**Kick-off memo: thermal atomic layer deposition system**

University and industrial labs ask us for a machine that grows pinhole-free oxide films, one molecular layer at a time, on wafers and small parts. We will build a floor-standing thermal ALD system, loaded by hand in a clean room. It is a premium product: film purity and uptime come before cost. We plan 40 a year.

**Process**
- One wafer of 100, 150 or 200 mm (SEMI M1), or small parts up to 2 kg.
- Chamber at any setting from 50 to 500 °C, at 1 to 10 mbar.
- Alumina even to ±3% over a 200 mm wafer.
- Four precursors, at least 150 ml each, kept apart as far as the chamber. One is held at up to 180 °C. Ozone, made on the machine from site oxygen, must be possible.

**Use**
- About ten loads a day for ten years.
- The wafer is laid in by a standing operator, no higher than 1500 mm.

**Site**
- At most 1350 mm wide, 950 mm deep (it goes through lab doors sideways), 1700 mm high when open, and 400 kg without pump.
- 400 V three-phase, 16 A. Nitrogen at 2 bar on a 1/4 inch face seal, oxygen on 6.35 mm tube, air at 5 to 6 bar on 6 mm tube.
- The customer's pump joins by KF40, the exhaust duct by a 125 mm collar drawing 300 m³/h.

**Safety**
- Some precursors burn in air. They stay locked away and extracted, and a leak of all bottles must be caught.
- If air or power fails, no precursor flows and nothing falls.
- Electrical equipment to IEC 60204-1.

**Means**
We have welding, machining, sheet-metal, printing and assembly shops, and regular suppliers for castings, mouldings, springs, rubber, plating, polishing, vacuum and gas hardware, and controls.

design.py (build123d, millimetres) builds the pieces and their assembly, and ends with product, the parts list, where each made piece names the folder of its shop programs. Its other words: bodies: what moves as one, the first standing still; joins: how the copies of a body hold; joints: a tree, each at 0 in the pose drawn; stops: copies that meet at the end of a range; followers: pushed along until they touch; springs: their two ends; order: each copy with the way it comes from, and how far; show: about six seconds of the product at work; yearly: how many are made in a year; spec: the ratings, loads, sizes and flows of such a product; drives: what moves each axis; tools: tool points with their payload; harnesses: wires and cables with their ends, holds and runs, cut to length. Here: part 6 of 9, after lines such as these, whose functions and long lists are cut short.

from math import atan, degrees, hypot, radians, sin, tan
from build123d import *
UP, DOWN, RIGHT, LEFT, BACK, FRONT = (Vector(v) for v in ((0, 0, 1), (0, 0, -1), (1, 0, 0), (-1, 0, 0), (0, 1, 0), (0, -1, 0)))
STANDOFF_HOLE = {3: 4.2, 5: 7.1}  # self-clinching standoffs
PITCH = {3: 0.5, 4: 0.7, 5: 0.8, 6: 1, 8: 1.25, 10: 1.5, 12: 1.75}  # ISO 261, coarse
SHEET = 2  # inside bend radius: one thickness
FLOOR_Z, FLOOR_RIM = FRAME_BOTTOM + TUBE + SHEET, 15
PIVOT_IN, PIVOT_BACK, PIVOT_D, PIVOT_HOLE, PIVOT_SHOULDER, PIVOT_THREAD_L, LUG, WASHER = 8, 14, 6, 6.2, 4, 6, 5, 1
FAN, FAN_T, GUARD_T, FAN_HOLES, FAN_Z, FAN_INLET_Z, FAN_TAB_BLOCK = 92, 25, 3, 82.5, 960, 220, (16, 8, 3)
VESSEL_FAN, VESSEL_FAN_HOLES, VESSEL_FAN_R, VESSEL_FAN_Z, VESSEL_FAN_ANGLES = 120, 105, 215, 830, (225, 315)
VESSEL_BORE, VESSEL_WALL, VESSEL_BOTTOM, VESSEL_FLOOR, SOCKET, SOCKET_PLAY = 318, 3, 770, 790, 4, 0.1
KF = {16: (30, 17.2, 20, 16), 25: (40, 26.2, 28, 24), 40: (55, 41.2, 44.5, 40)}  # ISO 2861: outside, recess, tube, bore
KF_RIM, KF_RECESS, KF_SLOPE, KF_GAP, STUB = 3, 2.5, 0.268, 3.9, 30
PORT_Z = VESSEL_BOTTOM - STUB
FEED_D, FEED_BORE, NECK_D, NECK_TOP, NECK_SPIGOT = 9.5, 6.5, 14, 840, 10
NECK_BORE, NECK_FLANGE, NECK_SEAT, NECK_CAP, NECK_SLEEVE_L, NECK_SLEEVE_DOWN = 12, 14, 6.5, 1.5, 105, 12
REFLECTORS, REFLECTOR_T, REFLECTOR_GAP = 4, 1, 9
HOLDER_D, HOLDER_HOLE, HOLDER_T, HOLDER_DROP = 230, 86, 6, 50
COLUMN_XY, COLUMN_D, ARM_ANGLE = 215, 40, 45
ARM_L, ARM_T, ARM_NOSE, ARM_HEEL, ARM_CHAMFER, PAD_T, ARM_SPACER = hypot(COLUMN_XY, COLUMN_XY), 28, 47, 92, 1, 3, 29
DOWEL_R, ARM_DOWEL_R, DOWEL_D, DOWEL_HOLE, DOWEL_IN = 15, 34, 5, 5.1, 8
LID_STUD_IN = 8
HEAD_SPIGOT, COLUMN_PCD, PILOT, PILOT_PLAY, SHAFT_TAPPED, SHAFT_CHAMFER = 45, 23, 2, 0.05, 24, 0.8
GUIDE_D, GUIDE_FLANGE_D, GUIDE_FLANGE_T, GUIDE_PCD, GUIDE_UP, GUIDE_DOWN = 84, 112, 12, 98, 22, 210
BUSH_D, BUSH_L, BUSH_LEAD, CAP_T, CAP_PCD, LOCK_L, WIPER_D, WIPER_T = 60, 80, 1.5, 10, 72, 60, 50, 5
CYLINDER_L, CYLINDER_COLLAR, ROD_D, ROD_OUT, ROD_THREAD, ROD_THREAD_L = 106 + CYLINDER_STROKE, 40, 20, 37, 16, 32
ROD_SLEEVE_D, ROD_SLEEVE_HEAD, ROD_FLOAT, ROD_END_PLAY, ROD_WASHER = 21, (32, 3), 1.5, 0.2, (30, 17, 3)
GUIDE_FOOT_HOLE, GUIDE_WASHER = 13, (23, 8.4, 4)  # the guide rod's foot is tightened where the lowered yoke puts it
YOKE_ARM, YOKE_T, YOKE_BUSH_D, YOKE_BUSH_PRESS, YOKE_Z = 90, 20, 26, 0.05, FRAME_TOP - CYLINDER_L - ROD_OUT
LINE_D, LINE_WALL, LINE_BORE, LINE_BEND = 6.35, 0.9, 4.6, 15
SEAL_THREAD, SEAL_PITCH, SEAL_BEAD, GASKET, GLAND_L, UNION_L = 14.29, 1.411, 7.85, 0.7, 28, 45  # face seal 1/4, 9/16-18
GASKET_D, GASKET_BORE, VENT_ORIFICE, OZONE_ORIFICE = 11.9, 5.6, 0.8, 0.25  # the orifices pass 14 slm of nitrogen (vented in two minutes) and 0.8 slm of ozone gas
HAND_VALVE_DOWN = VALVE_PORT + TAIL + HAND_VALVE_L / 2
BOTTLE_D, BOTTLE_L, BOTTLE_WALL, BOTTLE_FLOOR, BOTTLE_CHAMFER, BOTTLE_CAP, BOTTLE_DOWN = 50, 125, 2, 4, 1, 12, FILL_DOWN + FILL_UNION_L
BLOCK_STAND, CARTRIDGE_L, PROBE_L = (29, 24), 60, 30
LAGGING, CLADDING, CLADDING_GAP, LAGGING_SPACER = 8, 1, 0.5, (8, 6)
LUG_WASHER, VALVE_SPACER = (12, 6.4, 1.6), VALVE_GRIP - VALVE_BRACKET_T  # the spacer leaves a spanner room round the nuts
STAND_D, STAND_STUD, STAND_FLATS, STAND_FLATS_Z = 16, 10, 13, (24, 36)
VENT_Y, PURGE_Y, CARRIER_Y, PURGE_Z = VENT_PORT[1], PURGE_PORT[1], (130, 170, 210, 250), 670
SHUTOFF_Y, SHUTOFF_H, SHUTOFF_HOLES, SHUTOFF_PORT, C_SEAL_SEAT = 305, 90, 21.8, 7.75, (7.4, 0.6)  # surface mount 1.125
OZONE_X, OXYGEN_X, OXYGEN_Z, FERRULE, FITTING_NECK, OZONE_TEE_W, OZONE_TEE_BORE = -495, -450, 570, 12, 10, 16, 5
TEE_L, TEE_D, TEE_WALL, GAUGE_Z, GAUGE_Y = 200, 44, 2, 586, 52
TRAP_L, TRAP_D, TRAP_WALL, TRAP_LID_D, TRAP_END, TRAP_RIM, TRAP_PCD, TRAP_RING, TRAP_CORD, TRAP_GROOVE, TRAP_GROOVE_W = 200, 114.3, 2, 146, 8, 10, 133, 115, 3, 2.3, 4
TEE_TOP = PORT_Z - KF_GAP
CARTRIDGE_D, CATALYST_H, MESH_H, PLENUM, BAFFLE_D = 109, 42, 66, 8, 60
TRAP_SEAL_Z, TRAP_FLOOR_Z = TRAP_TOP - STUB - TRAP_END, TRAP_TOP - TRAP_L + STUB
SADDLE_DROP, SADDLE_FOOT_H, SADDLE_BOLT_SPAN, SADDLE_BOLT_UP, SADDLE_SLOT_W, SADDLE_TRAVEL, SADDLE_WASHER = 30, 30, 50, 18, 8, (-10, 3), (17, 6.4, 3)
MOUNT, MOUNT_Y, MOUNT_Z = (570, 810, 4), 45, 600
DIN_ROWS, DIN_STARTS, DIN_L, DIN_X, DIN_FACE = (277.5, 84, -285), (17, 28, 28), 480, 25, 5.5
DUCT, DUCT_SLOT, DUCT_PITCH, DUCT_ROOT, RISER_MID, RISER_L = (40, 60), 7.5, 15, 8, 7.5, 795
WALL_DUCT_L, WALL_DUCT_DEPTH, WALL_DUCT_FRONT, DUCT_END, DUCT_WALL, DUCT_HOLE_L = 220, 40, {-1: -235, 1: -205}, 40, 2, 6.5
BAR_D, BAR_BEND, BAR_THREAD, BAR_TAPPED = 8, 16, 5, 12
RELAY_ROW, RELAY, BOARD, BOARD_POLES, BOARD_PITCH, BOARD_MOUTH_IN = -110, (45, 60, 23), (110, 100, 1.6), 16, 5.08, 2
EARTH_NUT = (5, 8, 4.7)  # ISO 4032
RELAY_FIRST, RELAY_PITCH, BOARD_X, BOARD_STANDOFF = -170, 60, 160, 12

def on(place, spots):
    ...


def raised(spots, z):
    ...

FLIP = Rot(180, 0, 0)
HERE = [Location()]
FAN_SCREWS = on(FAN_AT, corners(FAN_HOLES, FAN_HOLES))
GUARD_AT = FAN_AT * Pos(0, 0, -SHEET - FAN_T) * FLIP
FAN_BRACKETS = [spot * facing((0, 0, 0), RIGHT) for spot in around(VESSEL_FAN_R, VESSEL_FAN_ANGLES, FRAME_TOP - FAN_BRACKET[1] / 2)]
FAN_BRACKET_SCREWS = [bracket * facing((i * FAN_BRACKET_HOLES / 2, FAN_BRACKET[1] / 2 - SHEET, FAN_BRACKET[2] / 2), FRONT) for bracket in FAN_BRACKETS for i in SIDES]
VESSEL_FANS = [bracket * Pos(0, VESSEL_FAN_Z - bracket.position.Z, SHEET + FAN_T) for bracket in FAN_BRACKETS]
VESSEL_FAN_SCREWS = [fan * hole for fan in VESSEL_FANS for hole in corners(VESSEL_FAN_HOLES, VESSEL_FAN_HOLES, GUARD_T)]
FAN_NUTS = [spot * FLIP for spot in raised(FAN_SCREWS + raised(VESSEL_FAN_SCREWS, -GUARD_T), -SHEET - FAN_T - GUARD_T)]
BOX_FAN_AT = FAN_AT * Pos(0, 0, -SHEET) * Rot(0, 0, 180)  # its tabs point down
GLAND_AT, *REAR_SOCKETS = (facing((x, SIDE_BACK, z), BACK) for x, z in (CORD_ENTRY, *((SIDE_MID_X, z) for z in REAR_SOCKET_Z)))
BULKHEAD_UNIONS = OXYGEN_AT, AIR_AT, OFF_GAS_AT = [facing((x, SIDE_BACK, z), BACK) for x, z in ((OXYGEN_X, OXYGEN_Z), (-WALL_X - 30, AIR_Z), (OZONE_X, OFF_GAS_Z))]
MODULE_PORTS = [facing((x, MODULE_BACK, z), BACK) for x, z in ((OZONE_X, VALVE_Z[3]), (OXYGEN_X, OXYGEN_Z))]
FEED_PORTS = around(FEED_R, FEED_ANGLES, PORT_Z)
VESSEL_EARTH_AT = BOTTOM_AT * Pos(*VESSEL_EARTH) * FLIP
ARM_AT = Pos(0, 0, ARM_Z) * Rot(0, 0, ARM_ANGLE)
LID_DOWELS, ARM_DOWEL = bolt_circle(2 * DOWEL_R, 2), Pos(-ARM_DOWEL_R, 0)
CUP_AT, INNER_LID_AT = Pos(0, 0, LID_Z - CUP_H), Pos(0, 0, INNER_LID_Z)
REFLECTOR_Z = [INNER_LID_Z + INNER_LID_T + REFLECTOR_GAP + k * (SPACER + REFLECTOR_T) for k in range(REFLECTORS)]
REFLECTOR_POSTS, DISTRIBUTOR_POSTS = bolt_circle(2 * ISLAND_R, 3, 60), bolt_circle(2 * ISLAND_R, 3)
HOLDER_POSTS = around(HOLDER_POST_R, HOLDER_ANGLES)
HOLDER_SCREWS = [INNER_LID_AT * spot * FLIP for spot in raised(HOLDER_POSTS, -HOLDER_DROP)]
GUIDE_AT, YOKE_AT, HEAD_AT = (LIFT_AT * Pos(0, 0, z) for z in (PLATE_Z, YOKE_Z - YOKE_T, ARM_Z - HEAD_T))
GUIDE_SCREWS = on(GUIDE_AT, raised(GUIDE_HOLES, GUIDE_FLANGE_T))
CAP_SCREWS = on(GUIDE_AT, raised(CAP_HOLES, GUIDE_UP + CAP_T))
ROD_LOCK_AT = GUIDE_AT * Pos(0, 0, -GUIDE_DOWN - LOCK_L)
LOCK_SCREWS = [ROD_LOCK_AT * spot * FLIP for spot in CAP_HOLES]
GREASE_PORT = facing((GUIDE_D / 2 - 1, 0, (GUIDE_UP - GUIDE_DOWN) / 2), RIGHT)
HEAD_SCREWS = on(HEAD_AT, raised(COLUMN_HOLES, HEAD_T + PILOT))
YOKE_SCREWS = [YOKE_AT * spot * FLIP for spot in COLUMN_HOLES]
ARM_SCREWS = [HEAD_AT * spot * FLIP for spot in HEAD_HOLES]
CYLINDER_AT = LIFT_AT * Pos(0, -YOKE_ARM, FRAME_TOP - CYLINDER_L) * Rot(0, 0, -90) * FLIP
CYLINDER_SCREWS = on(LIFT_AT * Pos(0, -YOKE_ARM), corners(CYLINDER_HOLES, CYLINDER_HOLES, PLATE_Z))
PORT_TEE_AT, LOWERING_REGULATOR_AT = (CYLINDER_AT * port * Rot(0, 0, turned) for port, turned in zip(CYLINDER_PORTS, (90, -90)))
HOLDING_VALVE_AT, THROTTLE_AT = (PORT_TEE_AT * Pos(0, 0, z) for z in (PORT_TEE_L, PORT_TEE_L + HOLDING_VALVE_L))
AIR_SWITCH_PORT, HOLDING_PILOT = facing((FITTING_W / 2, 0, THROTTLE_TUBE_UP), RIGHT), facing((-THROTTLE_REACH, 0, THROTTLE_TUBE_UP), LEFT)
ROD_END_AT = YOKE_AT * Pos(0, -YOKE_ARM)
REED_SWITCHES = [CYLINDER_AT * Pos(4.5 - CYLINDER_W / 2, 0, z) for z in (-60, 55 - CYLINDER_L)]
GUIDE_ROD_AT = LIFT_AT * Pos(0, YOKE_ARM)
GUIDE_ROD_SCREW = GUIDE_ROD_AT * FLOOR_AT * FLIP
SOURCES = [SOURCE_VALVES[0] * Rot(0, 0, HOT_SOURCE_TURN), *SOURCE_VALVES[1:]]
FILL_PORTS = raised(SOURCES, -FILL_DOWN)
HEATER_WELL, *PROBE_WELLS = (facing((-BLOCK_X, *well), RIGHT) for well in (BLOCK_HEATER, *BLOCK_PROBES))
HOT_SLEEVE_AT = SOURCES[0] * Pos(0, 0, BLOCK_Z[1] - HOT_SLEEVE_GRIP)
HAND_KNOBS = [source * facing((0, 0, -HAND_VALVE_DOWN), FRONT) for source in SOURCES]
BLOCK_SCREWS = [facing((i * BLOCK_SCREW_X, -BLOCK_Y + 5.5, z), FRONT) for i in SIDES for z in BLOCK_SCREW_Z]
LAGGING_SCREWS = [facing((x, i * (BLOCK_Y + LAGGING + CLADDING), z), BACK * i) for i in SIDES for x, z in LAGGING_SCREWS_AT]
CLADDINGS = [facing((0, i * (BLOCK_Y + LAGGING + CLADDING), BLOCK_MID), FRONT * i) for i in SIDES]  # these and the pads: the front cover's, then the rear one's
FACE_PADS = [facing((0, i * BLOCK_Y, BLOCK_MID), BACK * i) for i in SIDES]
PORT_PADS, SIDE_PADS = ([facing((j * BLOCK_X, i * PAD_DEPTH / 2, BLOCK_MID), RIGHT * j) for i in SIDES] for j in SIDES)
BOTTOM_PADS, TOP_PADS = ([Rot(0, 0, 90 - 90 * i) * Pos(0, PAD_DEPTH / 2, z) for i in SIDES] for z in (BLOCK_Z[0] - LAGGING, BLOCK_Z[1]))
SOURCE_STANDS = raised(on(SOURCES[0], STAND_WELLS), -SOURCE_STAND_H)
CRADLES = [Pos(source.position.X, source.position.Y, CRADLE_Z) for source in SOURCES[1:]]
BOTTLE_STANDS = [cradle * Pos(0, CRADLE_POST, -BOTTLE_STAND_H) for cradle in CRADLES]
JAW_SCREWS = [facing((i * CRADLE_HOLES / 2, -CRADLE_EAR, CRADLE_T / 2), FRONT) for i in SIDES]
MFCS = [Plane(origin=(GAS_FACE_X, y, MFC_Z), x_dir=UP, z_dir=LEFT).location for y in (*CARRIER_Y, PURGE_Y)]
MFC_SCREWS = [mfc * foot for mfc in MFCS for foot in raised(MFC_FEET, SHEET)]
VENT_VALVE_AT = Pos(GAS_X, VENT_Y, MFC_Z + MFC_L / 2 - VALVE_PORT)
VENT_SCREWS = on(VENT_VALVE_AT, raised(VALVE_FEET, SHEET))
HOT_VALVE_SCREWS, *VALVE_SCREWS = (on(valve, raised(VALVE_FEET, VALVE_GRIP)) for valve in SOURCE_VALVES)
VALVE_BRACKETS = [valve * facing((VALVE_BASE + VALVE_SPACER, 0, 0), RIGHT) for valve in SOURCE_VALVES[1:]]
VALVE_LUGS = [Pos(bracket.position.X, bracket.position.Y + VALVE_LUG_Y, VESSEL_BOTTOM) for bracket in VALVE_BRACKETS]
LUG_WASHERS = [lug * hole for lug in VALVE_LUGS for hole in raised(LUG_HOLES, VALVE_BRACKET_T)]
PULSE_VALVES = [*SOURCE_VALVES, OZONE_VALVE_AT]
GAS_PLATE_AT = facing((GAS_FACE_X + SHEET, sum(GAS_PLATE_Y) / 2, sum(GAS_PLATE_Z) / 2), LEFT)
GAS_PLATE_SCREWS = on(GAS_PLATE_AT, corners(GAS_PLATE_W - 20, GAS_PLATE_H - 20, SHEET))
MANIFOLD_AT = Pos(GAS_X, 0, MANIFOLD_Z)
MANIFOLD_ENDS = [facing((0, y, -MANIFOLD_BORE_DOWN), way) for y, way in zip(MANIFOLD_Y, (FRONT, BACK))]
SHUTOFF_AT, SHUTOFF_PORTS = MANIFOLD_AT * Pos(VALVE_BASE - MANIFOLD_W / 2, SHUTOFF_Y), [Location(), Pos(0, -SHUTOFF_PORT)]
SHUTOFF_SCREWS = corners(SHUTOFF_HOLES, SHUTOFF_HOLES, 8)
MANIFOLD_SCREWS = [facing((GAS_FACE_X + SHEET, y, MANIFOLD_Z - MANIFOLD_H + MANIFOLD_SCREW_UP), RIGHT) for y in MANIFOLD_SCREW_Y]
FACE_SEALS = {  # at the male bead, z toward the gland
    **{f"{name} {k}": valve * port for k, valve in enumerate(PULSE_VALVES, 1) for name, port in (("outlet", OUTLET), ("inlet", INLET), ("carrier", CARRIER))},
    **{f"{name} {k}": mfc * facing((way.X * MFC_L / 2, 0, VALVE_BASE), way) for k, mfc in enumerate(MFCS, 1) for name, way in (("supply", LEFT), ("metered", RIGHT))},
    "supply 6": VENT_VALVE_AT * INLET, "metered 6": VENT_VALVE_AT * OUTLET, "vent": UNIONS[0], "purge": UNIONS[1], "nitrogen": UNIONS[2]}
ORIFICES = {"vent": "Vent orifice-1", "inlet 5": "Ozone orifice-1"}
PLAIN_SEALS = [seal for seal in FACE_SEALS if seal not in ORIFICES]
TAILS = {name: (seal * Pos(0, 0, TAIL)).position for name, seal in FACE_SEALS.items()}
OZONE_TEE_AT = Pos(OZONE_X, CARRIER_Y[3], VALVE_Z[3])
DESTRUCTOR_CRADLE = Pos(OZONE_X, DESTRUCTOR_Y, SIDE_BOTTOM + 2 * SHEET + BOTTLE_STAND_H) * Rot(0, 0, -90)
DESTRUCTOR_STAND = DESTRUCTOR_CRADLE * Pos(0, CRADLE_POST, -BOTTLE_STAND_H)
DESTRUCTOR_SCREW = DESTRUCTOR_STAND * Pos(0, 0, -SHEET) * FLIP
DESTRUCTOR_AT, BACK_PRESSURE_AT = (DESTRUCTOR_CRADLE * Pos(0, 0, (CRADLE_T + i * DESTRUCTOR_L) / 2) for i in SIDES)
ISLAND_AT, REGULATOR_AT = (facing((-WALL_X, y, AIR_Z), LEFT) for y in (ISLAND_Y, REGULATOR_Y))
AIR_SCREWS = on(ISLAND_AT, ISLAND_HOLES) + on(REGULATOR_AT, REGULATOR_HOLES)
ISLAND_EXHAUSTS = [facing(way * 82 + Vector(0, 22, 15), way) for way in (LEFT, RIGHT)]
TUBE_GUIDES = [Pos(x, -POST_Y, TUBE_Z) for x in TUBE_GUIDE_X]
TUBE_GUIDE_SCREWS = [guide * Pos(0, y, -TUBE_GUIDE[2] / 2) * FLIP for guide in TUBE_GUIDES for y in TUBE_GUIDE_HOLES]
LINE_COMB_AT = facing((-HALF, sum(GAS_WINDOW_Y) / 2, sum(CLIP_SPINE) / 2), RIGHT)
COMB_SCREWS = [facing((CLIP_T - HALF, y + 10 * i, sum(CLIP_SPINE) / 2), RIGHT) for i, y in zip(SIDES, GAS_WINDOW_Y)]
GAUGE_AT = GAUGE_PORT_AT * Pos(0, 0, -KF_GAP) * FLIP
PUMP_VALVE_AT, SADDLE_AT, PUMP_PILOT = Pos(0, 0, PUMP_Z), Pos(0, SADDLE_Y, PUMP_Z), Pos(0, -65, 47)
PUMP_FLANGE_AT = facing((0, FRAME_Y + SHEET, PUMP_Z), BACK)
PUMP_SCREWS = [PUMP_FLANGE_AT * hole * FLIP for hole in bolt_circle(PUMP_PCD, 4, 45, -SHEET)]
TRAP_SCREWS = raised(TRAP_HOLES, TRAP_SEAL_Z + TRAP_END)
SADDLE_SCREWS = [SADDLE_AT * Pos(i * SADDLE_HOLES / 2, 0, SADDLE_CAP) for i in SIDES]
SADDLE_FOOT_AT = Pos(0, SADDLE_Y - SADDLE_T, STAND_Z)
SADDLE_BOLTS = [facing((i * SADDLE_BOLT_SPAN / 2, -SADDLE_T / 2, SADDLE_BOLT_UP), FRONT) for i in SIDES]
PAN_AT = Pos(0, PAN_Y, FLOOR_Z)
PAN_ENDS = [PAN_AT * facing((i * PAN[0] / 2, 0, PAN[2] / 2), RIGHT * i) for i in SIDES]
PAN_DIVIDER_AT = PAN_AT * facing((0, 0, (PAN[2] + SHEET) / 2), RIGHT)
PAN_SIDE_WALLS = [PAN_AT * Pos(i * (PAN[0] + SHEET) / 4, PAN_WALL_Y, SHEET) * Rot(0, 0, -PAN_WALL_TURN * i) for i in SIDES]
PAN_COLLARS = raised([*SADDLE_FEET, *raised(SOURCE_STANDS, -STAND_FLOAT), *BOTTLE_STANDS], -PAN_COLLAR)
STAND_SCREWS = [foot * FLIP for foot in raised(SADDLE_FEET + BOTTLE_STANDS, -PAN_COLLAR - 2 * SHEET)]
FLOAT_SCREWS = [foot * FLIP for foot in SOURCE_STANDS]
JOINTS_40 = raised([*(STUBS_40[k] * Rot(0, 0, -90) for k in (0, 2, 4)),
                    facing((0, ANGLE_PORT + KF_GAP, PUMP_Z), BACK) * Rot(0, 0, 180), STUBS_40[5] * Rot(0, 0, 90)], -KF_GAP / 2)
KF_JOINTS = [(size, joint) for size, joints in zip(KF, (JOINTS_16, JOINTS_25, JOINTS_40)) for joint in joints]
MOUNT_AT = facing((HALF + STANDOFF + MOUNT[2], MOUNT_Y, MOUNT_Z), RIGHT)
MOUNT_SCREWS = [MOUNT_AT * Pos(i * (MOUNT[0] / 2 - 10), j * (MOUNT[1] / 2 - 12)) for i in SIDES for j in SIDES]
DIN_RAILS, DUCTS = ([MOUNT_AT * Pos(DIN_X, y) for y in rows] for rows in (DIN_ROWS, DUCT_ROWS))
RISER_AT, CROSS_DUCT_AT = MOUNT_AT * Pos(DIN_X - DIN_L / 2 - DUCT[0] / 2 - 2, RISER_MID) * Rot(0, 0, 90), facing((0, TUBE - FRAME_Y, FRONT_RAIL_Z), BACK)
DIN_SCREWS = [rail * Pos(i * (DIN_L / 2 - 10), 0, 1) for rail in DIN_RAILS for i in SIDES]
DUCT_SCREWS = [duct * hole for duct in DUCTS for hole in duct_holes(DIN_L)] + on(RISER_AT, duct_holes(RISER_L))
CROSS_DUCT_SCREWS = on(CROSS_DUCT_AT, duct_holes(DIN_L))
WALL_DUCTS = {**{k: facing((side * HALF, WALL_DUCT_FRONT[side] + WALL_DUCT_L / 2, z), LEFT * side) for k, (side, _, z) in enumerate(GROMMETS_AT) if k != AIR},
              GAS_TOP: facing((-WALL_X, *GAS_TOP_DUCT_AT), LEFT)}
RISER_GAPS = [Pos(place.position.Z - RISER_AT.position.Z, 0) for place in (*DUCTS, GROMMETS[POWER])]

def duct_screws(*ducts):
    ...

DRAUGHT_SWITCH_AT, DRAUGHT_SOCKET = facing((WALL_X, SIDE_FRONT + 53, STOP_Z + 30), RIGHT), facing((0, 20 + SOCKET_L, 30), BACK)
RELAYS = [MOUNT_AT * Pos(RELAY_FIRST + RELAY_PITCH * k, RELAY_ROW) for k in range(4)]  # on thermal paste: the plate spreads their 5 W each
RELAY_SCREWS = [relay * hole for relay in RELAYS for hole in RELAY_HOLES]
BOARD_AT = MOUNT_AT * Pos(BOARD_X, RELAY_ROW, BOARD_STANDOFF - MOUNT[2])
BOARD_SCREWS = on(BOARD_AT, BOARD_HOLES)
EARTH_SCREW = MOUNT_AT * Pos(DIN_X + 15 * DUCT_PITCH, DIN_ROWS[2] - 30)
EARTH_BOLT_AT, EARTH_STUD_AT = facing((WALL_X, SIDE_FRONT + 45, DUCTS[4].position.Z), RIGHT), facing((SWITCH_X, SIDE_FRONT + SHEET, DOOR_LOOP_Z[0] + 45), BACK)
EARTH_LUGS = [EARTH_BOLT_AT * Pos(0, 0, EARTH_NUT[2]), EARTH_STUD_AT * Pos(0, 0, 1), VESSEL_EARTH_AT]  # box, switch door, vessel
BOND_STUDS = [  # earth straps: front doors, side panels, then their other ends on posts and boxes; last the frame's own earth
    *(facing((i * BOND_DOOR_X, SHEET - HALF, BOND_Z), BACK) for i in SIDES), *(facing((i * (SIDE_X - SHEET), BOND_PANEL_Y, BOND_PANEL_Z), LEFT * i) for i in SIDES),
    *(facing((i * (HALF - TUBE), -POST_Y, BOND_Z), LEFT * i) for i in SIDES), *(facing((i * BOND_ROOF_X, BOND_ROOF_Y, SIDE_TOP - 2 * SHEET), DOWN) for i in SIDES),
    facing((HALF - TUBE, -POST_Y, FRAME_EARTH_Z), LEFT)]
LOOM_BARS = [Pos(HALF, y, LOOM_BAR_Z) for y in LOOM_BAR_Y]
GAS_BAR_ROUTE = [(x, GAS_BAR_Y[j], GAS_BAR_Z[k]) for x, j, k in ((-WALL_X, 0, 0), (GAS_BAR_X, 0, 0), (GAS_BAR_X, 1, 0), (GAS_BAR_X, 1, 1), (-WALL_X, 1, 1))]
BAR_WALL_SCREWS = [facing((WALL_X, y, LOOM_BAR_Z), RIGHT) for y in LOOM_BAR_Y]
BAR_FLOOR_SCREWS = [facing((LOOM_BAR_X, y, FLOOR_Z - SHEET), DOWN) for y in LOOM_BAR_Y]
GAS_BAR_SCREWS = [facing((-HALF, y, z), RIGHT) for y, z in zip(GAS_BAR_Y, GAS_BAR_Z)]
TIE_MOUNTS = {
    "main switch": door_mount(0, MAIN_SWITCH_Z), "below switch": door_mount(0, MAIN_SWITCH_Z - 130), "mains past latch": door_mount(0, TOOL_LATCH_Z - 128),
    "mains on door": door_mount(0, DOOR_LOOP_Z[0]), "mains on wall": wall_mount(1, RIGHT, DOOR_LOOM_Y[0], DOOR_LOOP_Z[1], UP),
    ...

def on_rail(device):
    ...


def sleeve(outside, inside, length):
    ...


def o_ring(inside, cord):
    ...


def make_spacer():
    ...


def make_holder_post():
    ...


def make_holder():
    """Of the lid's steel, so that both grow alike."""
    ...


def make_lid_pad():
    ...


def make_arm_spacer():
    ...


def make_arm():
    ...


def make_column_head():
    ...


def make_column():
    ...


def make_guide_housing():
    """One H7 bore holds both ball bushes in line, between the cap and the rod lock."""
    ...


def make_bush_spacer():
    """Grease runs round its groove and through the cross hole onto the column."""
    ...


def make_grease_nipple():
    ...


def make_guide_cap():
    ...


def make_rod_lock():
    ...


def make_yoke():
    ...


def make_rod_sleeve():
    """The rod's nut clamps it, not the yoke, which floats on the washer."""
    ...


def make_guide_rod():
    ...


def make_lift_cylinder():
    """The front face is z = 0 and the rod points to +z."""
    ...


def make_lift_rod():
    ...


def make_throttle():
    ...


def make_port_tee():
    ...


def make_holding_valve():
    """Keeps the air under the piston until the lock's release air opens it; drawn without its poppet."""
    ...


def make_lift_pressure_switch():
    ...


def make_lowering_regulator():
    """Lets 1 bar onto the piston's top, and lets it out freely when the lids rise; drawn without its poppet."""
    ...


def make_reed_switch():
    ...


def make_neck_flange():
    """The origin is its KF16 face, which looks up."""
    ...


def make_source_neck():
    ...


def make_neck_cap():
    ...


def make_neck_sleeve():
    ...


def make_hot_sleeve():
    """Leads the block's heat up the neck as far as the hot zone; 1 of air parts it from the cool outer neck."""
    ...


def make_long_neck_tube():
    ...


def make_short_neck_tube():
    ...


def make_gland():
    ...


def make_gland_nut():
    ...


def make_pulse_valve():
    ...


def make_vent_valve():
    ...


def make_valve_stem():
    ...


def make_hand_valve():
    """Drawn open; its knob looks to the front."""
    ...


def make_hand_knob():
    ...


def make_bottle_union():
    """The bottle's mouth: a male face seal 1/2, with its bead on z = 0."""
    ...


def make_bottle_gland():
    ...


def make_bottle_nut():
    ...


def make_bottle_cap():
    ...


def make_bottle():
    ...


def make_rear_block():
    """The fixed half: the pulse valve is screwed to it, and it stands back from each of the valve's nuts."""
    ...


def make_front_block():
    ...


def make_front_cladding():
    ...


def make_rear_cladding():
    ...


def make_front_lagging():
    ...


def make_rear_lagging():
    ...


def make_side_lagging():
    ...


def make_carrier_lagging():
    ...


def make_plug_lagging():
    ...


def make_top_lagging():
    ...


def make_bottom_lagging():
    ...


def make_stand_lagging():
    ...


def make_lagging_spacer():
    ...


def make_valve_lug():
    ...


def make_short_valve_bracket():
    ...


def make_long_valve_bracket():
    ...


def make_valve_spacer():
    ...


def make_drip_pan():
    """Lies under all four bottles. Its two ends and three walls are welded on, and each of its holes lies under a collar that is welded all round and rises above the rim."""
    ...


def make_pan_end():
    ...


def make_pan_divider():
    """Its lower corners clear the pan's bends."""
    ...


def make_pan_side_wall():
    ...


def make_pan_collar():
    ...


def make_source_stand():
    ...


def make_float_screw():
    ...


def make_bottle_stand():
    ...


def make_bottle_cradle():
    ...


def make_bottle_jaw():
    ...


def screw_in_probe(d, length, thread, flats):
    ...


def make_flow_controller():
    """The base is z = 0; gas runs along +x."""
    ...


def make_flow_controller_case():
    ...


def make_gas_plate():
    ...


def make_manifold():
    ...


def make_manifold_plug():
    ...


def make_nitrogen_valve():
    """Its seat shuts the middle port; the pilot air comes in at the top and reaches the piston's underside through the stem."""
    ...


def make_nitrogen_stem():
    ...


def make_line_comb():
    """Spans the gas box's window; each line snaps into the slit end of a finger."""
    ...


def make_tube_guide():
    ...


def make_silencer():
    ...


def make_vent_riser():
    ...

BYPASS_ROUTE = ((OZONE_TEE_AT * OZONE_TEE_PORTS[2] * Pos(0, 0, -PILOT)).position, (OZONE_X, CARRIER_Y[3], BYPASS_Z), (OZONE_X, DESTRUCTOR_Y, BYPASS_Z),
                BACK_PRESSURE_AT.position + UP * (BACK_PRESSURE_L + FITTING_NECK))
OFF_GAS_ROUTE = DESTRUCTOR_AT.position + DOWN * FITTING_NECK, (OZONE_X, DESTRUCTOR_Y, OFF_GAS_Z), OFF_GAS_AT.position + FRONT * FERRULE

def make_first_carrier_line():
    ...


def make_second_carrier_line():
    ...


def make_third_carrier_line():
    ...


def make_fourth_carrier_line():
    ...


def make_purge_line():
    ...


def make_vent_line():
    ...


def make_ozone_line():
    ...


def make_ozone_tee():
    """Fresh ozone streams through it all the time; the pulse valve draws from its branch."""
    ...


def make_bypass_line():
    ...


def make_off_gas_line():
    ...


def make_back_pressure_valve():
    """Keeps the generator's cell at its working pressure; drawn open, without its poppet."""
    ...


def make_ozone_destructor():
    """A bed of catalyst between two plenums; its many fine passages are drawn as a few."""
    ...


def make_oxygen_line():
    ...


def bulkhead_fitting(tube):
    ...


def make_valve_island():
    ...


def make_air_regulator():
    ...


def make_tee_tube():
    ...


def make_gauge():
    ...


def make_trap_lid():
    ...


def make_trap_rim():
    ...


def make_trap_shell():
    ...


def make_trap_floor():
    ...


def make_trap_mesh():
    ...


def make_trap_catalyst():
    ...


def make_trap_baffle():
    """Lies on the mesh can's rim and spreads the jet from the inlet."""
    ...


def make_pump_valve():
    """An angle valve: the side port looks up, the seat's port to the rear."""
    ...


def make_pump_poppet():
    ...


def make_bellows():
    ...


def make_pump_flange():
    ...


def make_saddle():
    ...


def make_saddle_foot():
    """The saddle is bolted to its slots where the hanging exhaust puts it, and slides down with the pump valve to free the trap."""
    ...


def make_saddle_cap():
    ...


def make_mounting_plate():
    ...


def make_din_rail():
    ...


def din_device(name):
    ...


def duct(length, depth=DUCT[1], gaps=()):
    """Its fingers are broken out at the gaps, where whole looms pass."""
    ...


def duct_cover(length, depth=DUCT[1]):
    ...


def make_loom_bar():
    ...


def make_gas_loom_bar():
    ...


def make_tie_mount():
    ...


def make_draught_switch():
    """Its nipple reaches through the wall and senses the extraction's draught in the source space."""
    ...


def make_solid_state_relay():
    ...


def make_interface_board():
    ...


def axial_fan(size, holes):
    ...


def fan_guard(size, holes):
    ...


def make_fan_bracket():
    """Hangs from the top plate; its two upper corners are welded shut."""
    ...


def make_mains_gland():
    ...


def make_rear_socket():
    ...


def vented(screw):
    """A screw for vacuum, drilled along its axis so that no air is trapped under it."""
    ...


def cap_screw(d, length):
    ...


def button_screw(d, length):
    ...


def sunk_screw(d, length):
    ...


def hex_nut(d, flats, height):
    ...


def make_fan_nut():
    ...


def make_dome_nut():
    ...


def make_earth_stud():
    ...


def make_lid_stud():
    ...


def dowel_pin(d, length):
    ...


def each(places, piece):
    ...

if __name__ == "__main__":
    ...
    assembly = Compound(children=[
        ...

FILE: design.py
        *each([post for z in REFLECTOR_Z[:-1] for post in raised(REFLECTOR_POSTS, z + REFLECTOR_T)], make_spacer()),  # Spacer
        *each(raised(REFLECTOR_POSTS, REFLECTOR_Z[-1] + REFLECTOR_T), vented(button_screw(4, 35))),  # Reflector screw
        *each(on(INNER_LID_AT, raised(HOLDER_POSTS, HOLDER_T - HOLDER_DROP)), make_holder_post()),  # Holder post
        *each(HOLDER_SCREWS, vented(button_screw(4, 55))),  # Holder screw
        INNER_LID_AT * Pos(0, 0, -HOLDER_DROP) * make_holder(),  # Holder-1

        ARM_AT * make_arm(),  # Arm-1
        ARM_AT * Pos(0, 0, -ARM_SPACER) * make_arm_spacer(),  # Arm spacer-1
        ARM_AT * Pos(0, 0, -ARM_SPACER - PAD_T) * make_lid_pad(),  # Lid pad-1
        *each(on(ARM_AT, raised(LID_DOWELS, -ARM_SPACER - PAD_T - DOWEL_IN)), dowel_pin(DOWEL_D, 50)),  # Lid dowel
        HEAD_AT * ARM_DOWEL * dowel_pin(DOWEL_D, 20),  # Arm dowel-1
        ARM_AT * Pos(0, 0, ARM_T + LID_STUD_IN) * make_lid_stud(),  # Lid stud-1
        ARM_AT * Pos(0, 0, ARM_T) * make_dome_nut(),  # Dome nut-1
        *each(ARM_SCREWS, cap_screw(8, 25)),  # Arm screw
        HEAD_AT * make_column_head(),  # Column head-1
        *each(HEAD_SCREWS, sunk_screw(8, 25)),  # Head screw
        YOKE_AT * Pos(0, 0, YOKE_T - PILOT) * make_column(),  # Column-1
        GUIDE_AT * make_guide_housing(),  # Guide housing-1
        *each(GUIDE_SCREWS, cap_screw(6, 20)),  # Guide screw

        *each([GUIDE_AT * Pos(0, 0, z) for z in (GUIDE_UP - BUSH_L, -GUIDE_DOWN)], sleeve(BUSH_D, COLUMN_D + 0.04, BUSH_L)),  # Ball bush
        GUIDE_AT * Pos(0, 0, BUSH_L - GUIDE_DOWN) * make_bush_spacer(),  # Bush spacer-1
        GUIDE_AT * GREASE_PORT * make_grease_nipple(),  # Grease nipple-1
        GUIDE_AT * Pos(0, 0, GUIDE_UP) * make_guide_cap(),  # Guide cap-1
        GUIDE_AT * Pos(0, 0, GUIDE_UP) * sleeve(WIPER_D, COLUMN_D, WIPER_T),  # Wiper-1
        *each(CAP_SCREWS, button_screw(5, 20)),  # Cap screw
        ROD_LOCK_AT * make_rod_lock(),  # Rod lock-1
        *each(LOCK_SCREWS, cap_screw(5, 70)),  # Rod lock screw
        YOKE_AT * make_yoke(),  # Yoke-1
        *each(YOKE_SCREWS, sunk_screw(8, 35)),  # Yoke screw
        YOKE_AT * Pos(0, YOKE_ARM) * sleeve(YOKE_BUSH_D + YOKE_BUSH_PRESS, ROD_D + 0.08, YOKE_T),  # Yoke bush-1
        GUIDE_ROD_AT * Pos(0, 0, FLOOR_Z) * make_guide_rod(),  # Guide rod-1
        GUIDE_ROD_SCREW * sleeve(*GUIDE_WASHER),  # Guide rod washer-1
        GUIDE_ROD_SCREW * Pos(0, 0, GUIDE_WASHER[2]) * cap_screw(8, 20),  # Guide rod screw-1
        CYLINDER_AT * make_lift_cylinder(),  # Lift cylinder-1
        CYLINDER_AT * make_lift_rod(),  # Lift rod-1
        ROD_END_AT * make_rod_sleeve(),  # Rod sleeve-1
        ROD_END_AT * Pos(0, 0, -ROD_WASHER[2]) * sleeve(*ROD_WASHER),  # Rod washer-1
        ROD_END_AT * Pos(0, 0, -ROD_WASHER[2] - 8) * hex_nut(ROD_THREAD, 24, 8),  # Rod nut-1
        *each(CYLINDER_SCREWS, cap_screw(8, 20)),  # Cylinder screw
        PORT_TEE_AT * make_port_tee(),  # Port tee-1
        PORT_TEE_AT * AIR_SWITCH_PORT * make_lift_pressure_switch(),  # Lift pressure switch-1
        HOLDING_VALVE_AT * make_holding_valve(),  # Holding valve-1
        THROTTLE_AT * make_throttle(),  # Throttle-1
        LOWERING_REGULATOR_AT * make_lowering_regulator(),  # Lowering regulator-1
        *each(REED_SWITCHES, make_reed_switch()),  # Reed switch

        *each(raised(FEED_PORTS, -KF_GAP), make_neck_flange()),  # Neck flange
        *each(raised(FEED_PORTS, -KF_GAP - NECK_SEAT), make_source_neck()),  # Source neck
        *each(raised(FEED_PORTS, NECK_TOP - NECK_CAP - PORT_Z), make_neck_cap()),  # Neck cap
        HOT_SLEEVE_AT * make_hot_sleeve(),  # Hot sleeve-1
        *each(raised(FEED_PORTS[1:], -NECK_SLEEVE_DOWN), make_neck_sleeve()),  # Neck sleeve
        *each([Pos(TAILS[f"outlet {k}"]) for k in (1, 4)], make_long_neck_tube()),  # Long neck tube
        *each([Pos(TAILS[f"outlet {k}"]) for k in (2, 3)], make_short_neck_tube()),  # Short neck tube
        *each(map(FACE_SEALS.get, PLAIN_SEALS), sleeve(GASKET_D, GASKET_BORE, GASKET)),  # Gasket
        FACE_SEALS["vent"] * sleeve(GASKET_D, VENT_ORIFICE, GASKET),  # Vent orifice-1
        FACE_SEALS["inlet 5"] * sleeve(GASKET_D, OZONE_ORIFICE, GASKET),  # Ozone orifice-1
        *each(raised(FACE_SEALS.values(), GASKET), make_gland()),  # Gland
        *each(raised(FACE_SEALS.values(), GASKET), make_gland_nut()),  # Gland nut
        *each(PULSE_VALVES, make_pulse_valve()),  # Pulse valve
        *each(PULSE_VALVES, make_valve_stem()),  # Pulse stem
        *each(raised(SOURCES, -HAND_VALVE_DOWN), make_hand_valve()),  # Hand valve
        *each(HAND_KNOBS, make_hand_knob()),  # Hand knob
        *each(raised(FILL_PORTS, GASKET), make_bottle_gland()),  # Bottle gland
        *each(raised(FILL_PORTS, GASKET), make_bottle_nut()),  # Bottle nut
        *each(FILL_PORTS, sleeve(19.8, 11.2, GASKET)),  # Bottle gasket
        *each(FILL_PORTS, make_bottle_union()),  # Bottle union
        *each(raised(SOURCES, -BOTTLE_DOWN), make_bottle_cap()),  # Bottle cap
        *each(raised(SOURCES, -BOTTLE_DOWN - BOTTLE_CAP), make_bottle()),  # Bottle
        SOURCES[0] * make_rear_block(),  # Rear block-1
        SOURCES[0] * make_front_block(),  # Front block-1
        *each(on(SOURCES[0], BLOCK_SCREWS), cap_screw(5, 40)),  # Block screw
        *each(HOT_VALVE_SCREWS, button_screw(5, 25)),  # Hot valve screw
        SOURCES[0] * CLADDINGS[0] * make_front_cladding(),  # Front cladding-1
        SOURCES[0] * CLADDINGS[1] * make_rear_cladding(),  # Rear cladding-1
        SOURCES[0] * FACE_PADS[0] * make_front_lagging(),  # Front lagging-1
        SOURCES[0] * FACE_PADS[1] * make_rear_lagging(),  # Rear lagging-1
        *each(on(SOURCES[0], SIDE_PADS), make_side_lagging()),  # Side lagging
        SOURCES[0] * PORT_PADS[0] * make_carrier_lagging(),  # Carrier lagging-1
        SOURCES[0] * PORT_PADS[1] * make_plug_lagging(),  # Plug lagging-1
        *each(on(SOURCES[0], TOP_PADS), make_top_lagging()),  # Top lagging
        SOURCES[0] * BOTTOM_PADS[0] * make_bottom_lagging(),  # Bottom lagging-1
        SOURCES[0] * BOTTOM_PADS[1] * make_stand_lagging(),  # Stand lagging-1
        *each(on(SOURCES[0], raised(LAGGING_SCREWS, -CLADDING - LAGGING)), make_lagging_spacer()),  # Lagging spacer
        *each(on(SOURCES[0], LAGGING_SCREWS), button_screw(5, 20)),  # Lagging screw
        SOURCES[0] * HEATER_WELL * screw_in_probe(7.95, CARTRIDGE_L, 10, 12),  # Cartridge heater-1
        *each(on(SOURCES[0], PROBE_WELLS), screw_in_probe(2.95, PROBE_L, 6, 8)),  # Block thermocouple
        *each(SOURCE_STANDS, make_source_stand()),  # Source stand
        *each(VALVE_LUGS, make_valve_lug()),  # Valve lug
        *each(VALVE_BRACKETS[:2], make_short_valve_bracket()),  # Short valve bracket
        VALVE_BRACKETS[2] * make_long_valve_bracket(),  # Long valve bracket-1
        *each(VALVE_BRACKETS, make_valve_spacer()),  # Valve spacer
        *each(sum(VALVE_SCREWS, []), sunk_screw(5, 25)),  # Valve screw
        *each(LUG_WASHERS, sleeve(*LUG_WASHER)),  # Lug washer
        *each(raised(LUG_WASHERS, LUG_WASHER[2]), cap_screw(6, 20)),  # Lug screw
        PAN_AT * make_drip_pan(),  # Drip pan-1
        *each(PAN_ENDS, make_pan_end()),  # Pan end
        PAN_DIVIDER_AT * make_pan_divider(),  # Pan divider-1
        *each(PAN_SIDE_WALLS, make_pan_side_wall()),  # Pan side wall
        *each(PAN_COLLARS, make_pan_collar()),  # Pan collar
        *each([*BOTTLE_STANDS, DESTRUCTOR_STAND], make_bottle_stand()),  # Bottle stand
        *each([*CRADLES, DESTRUCTOR_CRADLE], make_bottle_cradle()),  # Bottle cradle
        *each([*CRADLES, DESTRUCTOR_CRADLE], make_bottle_jaw()),  # Bottle jaw
        *each([cradle * screw for cradle in (*CRADLES, DESTRUCTOR_CRADLE) for screw in JAW_SCREWS], cap_screw(5, 25)),  # Jaw screw
        *each(STAND_SCREWS, cap_screw(6, 35)),  # Stand screw
        *each(FLOAT_SCREWS, make_float_screw()),  # Float screw
        DESTRUCTOR_SCREW * cap_screw(6, 16),  # Destructor screw-1
        GAS_PLATE_AT * make_gas_plate(),  # Gas plate-1
        *each(GAS_PLATE_SCREWS + MOUNT_SCREWS, button_screw(5, 10)),  # Standoff screw
        *each(MFCS, make_flow_controller()),  # Flow controller
        *each(MFCS, make_flow_controller_case()),  # Flow controller case
        *each(MFC_SCREWS, button_screw(4, 8)),  # Flow controller screw
        VENT_VALVE_AT * make_vent_valve(),  # Vent valve-1
        VENT_VALVE_AT * make_valve_stem(),  # Vent stem-1
        MANIFOLD_AT * make_manifold(),  # Manifold-1
        MANIFOLD_AT * MANIFOLD_ENDS[0] * make_manifold_plug(),  # Manifold plug-1
        SHUTOFF_AT * make_nitrogen_valve(),  # Nitrogen valve-1
        SHUTOFF_AT * make_nitrogen_stem(),  # Nitrogen stem-1
        *each(on(SHUTOFF_AT, raised(SHUTOFF_PORTS, -C_SEAL_SEAT[1])), sleeve(7.2, LINE_BORE, 2 * C_SEAL_SEAT[1])),  # Port seal
        *each(on(SHUTOFF_AT, SHUTOFF_SCREWS), cap_screw(4, 16)),  # Nitrogen valve screw
        MANIFOLD_AT * Pos(0, VENT_Y, -PILOT) * make_vent_riser(),  # Vent riser-1
        *each(MANIFOLD_SCREWS + VENT_SCREWS, button_screw(5, 8)),  # Gas plate screw
        Pos(TAILS["carrier 1"]) * make_first_carrier_line(),  # First carrier line-1
        Pos(TAILS["carrier 2"]) * make_second_carrier_line(),  # Second carrier line-1
        Pos(TAILS["carrier 3"]) * make_third_carrier_line(),  # Third carrier line-1
        Pos(TAILS["carrier 4"]) * make_fourth_carrier_line(),  # Fourth carrier line-1
        Pos(TAILS["purge"]) * make_purge_line(),  # Purge line-1
        Pos(TAILS["vent"]) * make_vent_line(),  # Vent line-1
        MODULE_PORTS[0] * Pos(0, 0, FITTING_NECK) * make_ozone_line(),  # Ozone line-1
        OZONE_TEE_AT * make_ozone_tee(),  # Ozone tee-1
        Pos(BYPASS_ROUTE[0]) * make_bypass_line(),  # Bypass line-1
        BACK_PRESSURE_AT * make_back_pressure_valve(),  # Back pressure valve-1
        DESTRUCTOR_AT * make_ozone_destructor(),  # Ozone destructor-1
        Pos(OFF_GAS_ROUTE[0]) * make_off_gas_line(),  # Off gas line-1
        OFF_GAS_AT * bulkhead_fitting(LINE_D),  # Off gas outlet-1
        MODULE_PORTS[1] * Pos(0, 0, FITTING_NECK) * make_oxygen_line(),  # Oxygen line-1
        OXYGEN_AT * bulkhead_fitting(LINE_D),  # Oxygen inlet-1
        AIR_AT * bulkhead_fitting(6),  # Air inlet-1
        *each(raised(BULKHEAD_UNIONS, -SHEET - 7), hex_nut(14, 21, 7)),  # Inlet nut
        ISLAND_AT * make_valve_island(),  # Valve island-1
        REGULATOR_AT * make_air_regulator(),  # Air regulator-1
        *each(AIR_SCREWS, button_screw(4, 16)),  # Air unit screw
        *each(on(ISLAND_AT, ISLAND_EXHAUSTS), make_silencer()),  # Silencer
        LINE_COMB_AT * make_line_comb(),  # Line comb-1
        *each(COMB_SCREWS, button_screw(4, 20)),  # Comb screw
        *each(TUBE_GUIDES, make_tube_guide()),  # Tube guide
        *each(TUBE_GUIDE_SCREWS, button_screw(4, 25)),  # Tube guide screw

        Pos(0, 0, TEE_TOP - TEE_L + STUB + SOCKET) * make_tee_tube(),  # Tee tube-1
        GAUGE_AT * make_gauge(),  # Gauge-1
        Pos(0, 0, TRAP_SEAL_Z) * make_trap_lid(),  # Trap lid-1
        Pos(0, 0, TRAP_SEAL_Z) * make_trap_rim(),  # Trap rim-1
        Pos(0, 0, TRAP_FLOOR_Z + TRAP_END - SOCKET) * make_trap_shell(),  # Trap shell-1
        Pos(0, 0, TRAP_FLOOR_Z) * make_trap_floor(),  # Trap floor-1
        Pos(0, 0, TRAP_FLOOR_Z + TRAP_END) * make_trap_catalyst(),  # Trap catalyst-1
        Pos(0, 0, TRAP_FLOOR_Z + TRAP_END + CATALYST_H) * make_trap_mesh(),  # Trap mesh-1
        Pos(0, 0, TRAP_FLOOR_Z + TRAP_END + CATALYST_H + MESH_H) * make_trap_baffle(),  # Trap baffle-1
        Pos(0, 0, TRAP_SEAL_Z - TRAP_GROOVE + TRAP_CORD / 2) * o_ring(TRAP_RING, TRAP_CORD),  # Trap seal-1
        *each(TRAP_SCREWS, cap_screw(5, 16)),  # Trap screw
        PUMP_VALVE_AT * make_pump_valve(),  # Pump valve-1
        PUMP_VALVE_AT * make_pump_poppet(),  # Pump poppet-1
        JOINTS_40[3] * Pos(0, 0, KF_GAP / 2) * make_bellows(),  # Bellows-1
        PUMP_FLANGE_AT * make_pump_flange(),  # Pump flange-1
        *each(PUMP_SCREWS, button_screw(5, 10)),  # Pump flange screw
        SADDLE_FOOT_AT * make_saddle_foot(),  # Saddle foot-1
        *each(on(SADDLE_FOOT_AT, SADDLE_BOLTS), sleeve(*SADDLE_WASHER)),  # Saddle washer
        *each(on(SADDLE_FOOT_AT, raised(SADDLE_BOLTS, SADDLE_WASHER[2])), cap_screw(6, 40)),  # Saddle bolt
        SADDLE_AT * make_saddle(),  # Saddle-1
        SADDLE_AT * make_saddle_cap(),  # Saddle cap-1
        *each(SADDLE_SCREWS, cap_screw(6, 60)),  # Saddle screw

        MOUNT_AT * make_mounting_plate(),  # Mounting plate-1
        *each(DIN_RAILS, make_din_rail()),  # Din rail
        *each(DUCTS, duct(DIN_L)),  # Duct
        CROSS_DUCT_AT * duct(DIN_L),  # Duct-6
        *each(CROSS_DUCT_SCREWS, button_screw(4, 12)),  # Duct screw
        RISER_AT * duct(RISER_L, gaps=RISER_GAPS),  # Riser duct-1
        *each([*DUCTS, CROSS_DUCT_AT], duct_cover(DIN_L)),  # Duct cover
        RISER_AT * duct_cover(RISER_L),  # Riser duct cover-1
        *each(WALL_DUCTS.values(), duct(WALL_DUCT_L, WALL_DUCT_DEPTH)),  # Wall duct
        *each(WALL_DUCTS.values(), duct_cover(WALL_DUCT_L, WALL_DUCT_DEPTH)),  # Wall duct cover
        *each(duct_screws(*WALL_DUCTS), button_screw(4, 12)),  # Wall duct screw
        *each(LOOM_BARS, make_loom_bar()),  # Loom bar
        Pos(GAS_BAR_ROUTE[0]) * make_gas_loom_bar(),  # Gas loom bar-1
        *each(BAR_WALL_SCREWS + BAR_FLOOR_SCREWS + GAS_BAR_SCREWS, button_screw(BAR_THREAD, 10)),  # Bar screw
        *each([place for _, place in TIE_MOUNTS.values()], make_tie_mount()),  # Tie mount
        *each(DIN_SCREWS + DUCT_SCREWS, button_screw(4, 6)),  # Gear screw
        *each(RELAY_SCREWS, button_screw(4, 8)),  # Relay screw
        *each([EARTH_SCREW, VESSEL_EARTH_AT * Pos(0, 0, WASHER)], button_screw(5, 10)),  # Earth screw
        EARTH_BOLT_AT * Pos(0, 0, -SHEET) * FLIP * cap_screw(5, 16),  # Earth bolt-1
        EARTH_STUD_AT * make_earth_stud(),  # Earth stud-1
        *each(EARTH_LUGS, sleeve(10, 5.3, WASHER)),  # Earth washer
        *each([*raised(EARTH_LUGS[:2], WASHER), EARTH_BOLT_AT, EARTH_SCREW * Pos(0, 0, -MOUNT[2]) * FLIP], hex_nut(*EARTH_NUT)),  # Earth nut

        *each(BOND_STUDS, make_earth_stud()),  # Earth stud
        *each(raised(BOND_STUDS, 1), sleeve(10, 5.3, WASHER)),  # Earth washer
        *each(raised(BOND_STUDS, 1 + WASHER), hex_nut(*EARTH_NUT)),  # Earth nut
        *each(on_rail("End stop"), din_device("End stop")),  # End stop
        *each(on_rail("Power supply"), din_device("Power supply")),  # Power supply
        *each(on_rail("Safety relay"), din_device("Safety relay")),  # Safety relay
        *each(on_rail("Temperature limiter"), din_device("Temperature limiter")),  # Temperature limiter
        *each(on_rail("Controller"), din_device("Controller")),  # Controller
        *each(on_rail("Analogue module"), din_device("Analogue module")),  # Analogue module
        *each(on_rail("Output module"), din_device("Output module")),  # Output module
        *each(on_rail("Triple breaker"), din_device("Triple breaker")),  # Triple breaker
        *each(on_rail("Single breaker"), din_device("Single breaker")),  # Single breaker
        *each(on_rail("Contactor"), din_device("Contactor")),  # Contactor
        *each(on_rail("Terminal"), din_device("Terminal")),  # Terminal
        *each(on_rail("Distribution block"), din_device("Distribution block")),  # Distribution block
        *each(on_rail("Earth terminal"), din_device("Earth terminal")),  # Earth terminal
        *each(on_rail("Bridged terminal"), din_device("Bridged terminal")),  # Bridged terminal
        *each(on_rail("Fuse terminal"), din_device("Fuse terminal")),  # Fuse terminal
        *each(on_rail("Terminal strip"), din_device("Terminal strip")),  # Terminal strip
        *each(on_rail("Rail spacer"), din_device("Rail spacer")),  # Rail spacer
        *each(RELAYS, make_solid_state_relay()),  # Solid state relay
        BOARD_AT * make_interface_board(),  # Interface board-1
        *each(raised(BOARD_SCREWS, -BOARD[2] - BOARD_STANDOFF), sleeve(STANDOFF_HOLE[3], 3, BOARD_STANDOFF)),  # Board standoff
        *each(BOARD_SCREWS, cap_screw(3, 6)),  # Board screw
        BOX_FAN_AT * axial_fan(FAN, FAN_HOLES),  # Fan-1
        GUARD_AT * fan_guard(FAN, FAN_HOLES),  # Fan guard-1
        *each(FAN_BRACKETS, make_fan_bracket()),  # Fan bracket
        *each(FAN_BRACKET_SCREWS, button_screw(5, 10)),  # Bracket screw
        *each(VESSEL_FANS, axial_fan(VESSEL_FAN, VESSEL_FAN_HOLES)),  # Vessel fan
        *each(VESSEL_FANS + raised(VESSEL_FANS, -FAN_T - SHEET - GUARD_T), fan_guard(VESSEL_FAN, VESSEL_FAN_HOLES)),  # Vessel fan guard
        *each(FAN_SCREWS + VESSEL_FAN_SCREWS, button_screw(4, 40)),  # Fan screw
        *each(FAN_NUTS, make_fan_nut()),  # Fan nut
        DRAUGHT_SWITCH_AT * make_draught_switch(),  # Draught switch-1
        DRAUGHT_SWITCH_AT * Pos(0, 0, -SHEET - 5) * hex_nut(10, 16, 5),  # Draught switch nut-1
        GLAND_AT * make_mains_gland(),  # Mains gland-1
        *each(REAR_SOCKETS, make_rear_socket()),  # Rear socket
        *each(raised([GLAND_AT, *REAR_SOCKETS], -SHEET - 6), hex_nut(20, 26, 6)),  # Socket nut
    ])


def made(material, finish, *names, **more):
    return {name: {"folder": name.lower().replace(" ", "_"), "material": material, "finish": finish, **more} for name in names}


def standard(designation, *names, finish="stainless"):
    return {name: {"bought": designation, "finish": finish} for name in names}


def unit(name, material, finish, grams, *threads, **more):
    return {"bought": name, "material": material, "finish": finish, "grams": grams, **({"threads": list(threads)} if threads else {}), **more}


def threads(male, d, pitch, start, end, at=HERE):
    return [{"male": male, "d": d, "pitch": pitch, "from": point(spot, z=start), "to": point(spot, z=end)} for spot in at]


def seal_threads(*ports):
    return threads(True, SEAL_THREAD, SEAL_PITCH, -4.8, -14, ports)


def stand_threads(height, foot_thread=6):
    return threads(False, foot_thread, PITCH[foot_thread], 0, 16) + threads(True, 6, PITCH[6], height, height + STAND_STUD)


def point(place, x=0, y=0, z=0):
    return [round(v, 3) for v in (place * Pos(x, y, z)).position]


def axis(place):
    return [round(v, 6) for v in place.z_axis.direction]


def copies(name, *numbers):
    """One number: that many from the first. Two: from the one to the other."""
    first, last = numbers if len(numbers) == 2 else (1, *numbers)
    return [f"{name}-{k}" for k in range(first, last + 1)]


def firsts(*names):
    return [f"{name}-1" for name in names]


def joined(how, these, those):
    """Pairs two lists of copies; a single copy pairs with all of the other list."""
    these, those = ([side] if isinstance(side, str) else side for side in (these, those))
    return [[these[k % len(these)], those[k % len(those)], how] for k in range(max(len(these), len(those)))]


def put(what, way=None, travel=60):
    return {"put": [what] if isinstance(what, str) else what, **({"from": list(way), "travel": travel} if way is not None else {})}


def led_in(what, *moves):
    return {"put": [what] if isinstance(what, str) else what, "path": [list(move) for move in moves]}


def group(name, *steps):
    return {"group": name, "steps": list(steps)}


def seal_part(piece, *seals):
    return [f"{piece}-{list(FACE_SEALS).index(seal) + 1}" for seal in seals]


def gaskets(*seals):
    return [ORIFICES.get(seal) or f"Gasket-{PLAIN_SEALS.index(seal) + 1}" for seal in seals]


def female_end(seal):
    return seal_part("Gland", seal) + seal_part("Gland nut", seal)


def make_up(*seals):
    """Gasket, gland and nut go onto a male end."""
    return [put(what, axis(FACE_SEALS[seal]), travel) for seal in seals for what, travel in ((gaskets(seal), 10), (female_end(seal), 15))]


def centering_ring(size, number, way, travel=15):
    return put([f"KF{size} ring-{number}", f"KF{size} seal-{number}"], way, travel)


def clamped(size, number, *onward, aside=0):
    """The jaws and the screw come from the sides, or by the onward moves where it is crowded."""
    index = [k for k, (kind, _) in enumerate(KF_JOINTS) if kind == size][number - 1]
    across, reach = KF_JOINTS[index][1].y_axis.direction, KF[size][0] / 2 - 3 + aside if onward else 80
    return [led_in(part, move, *onward) for part, move in (
        (f"KF{size} clamp-{number}", across * reach), (f"KF{size} jaw-{number}", across * -reach), (f"Wing screw-{index + 1}", across * -max(reach, 20)))]


def neck_steps(k):
    return [group(f"outer neck {k}", put(f"Neck flange-{k}"), put(f"Source neck-{k}", UP), put(f"Neck cap-{k}", UP)),
            group(f"neck {k}", put(female_end(f"outlet {k}")), put(NECK_TUBES[k - 1], UP), put(NECK_SLEEVES[k - 1], UP, 180), put(f"@outer neck {k}", UP, 150)),
            centering_ring(16, k, DOWN), put(f"@neck {k}", DOWN, 140), *clamped(16, k, DOWN * 120)]


def valve_steps(k, valve):
    return [put(gaskets(f"outlet {k}"), DOWN), put(valve, DOWN), *make_up(f"carrier {k}")]
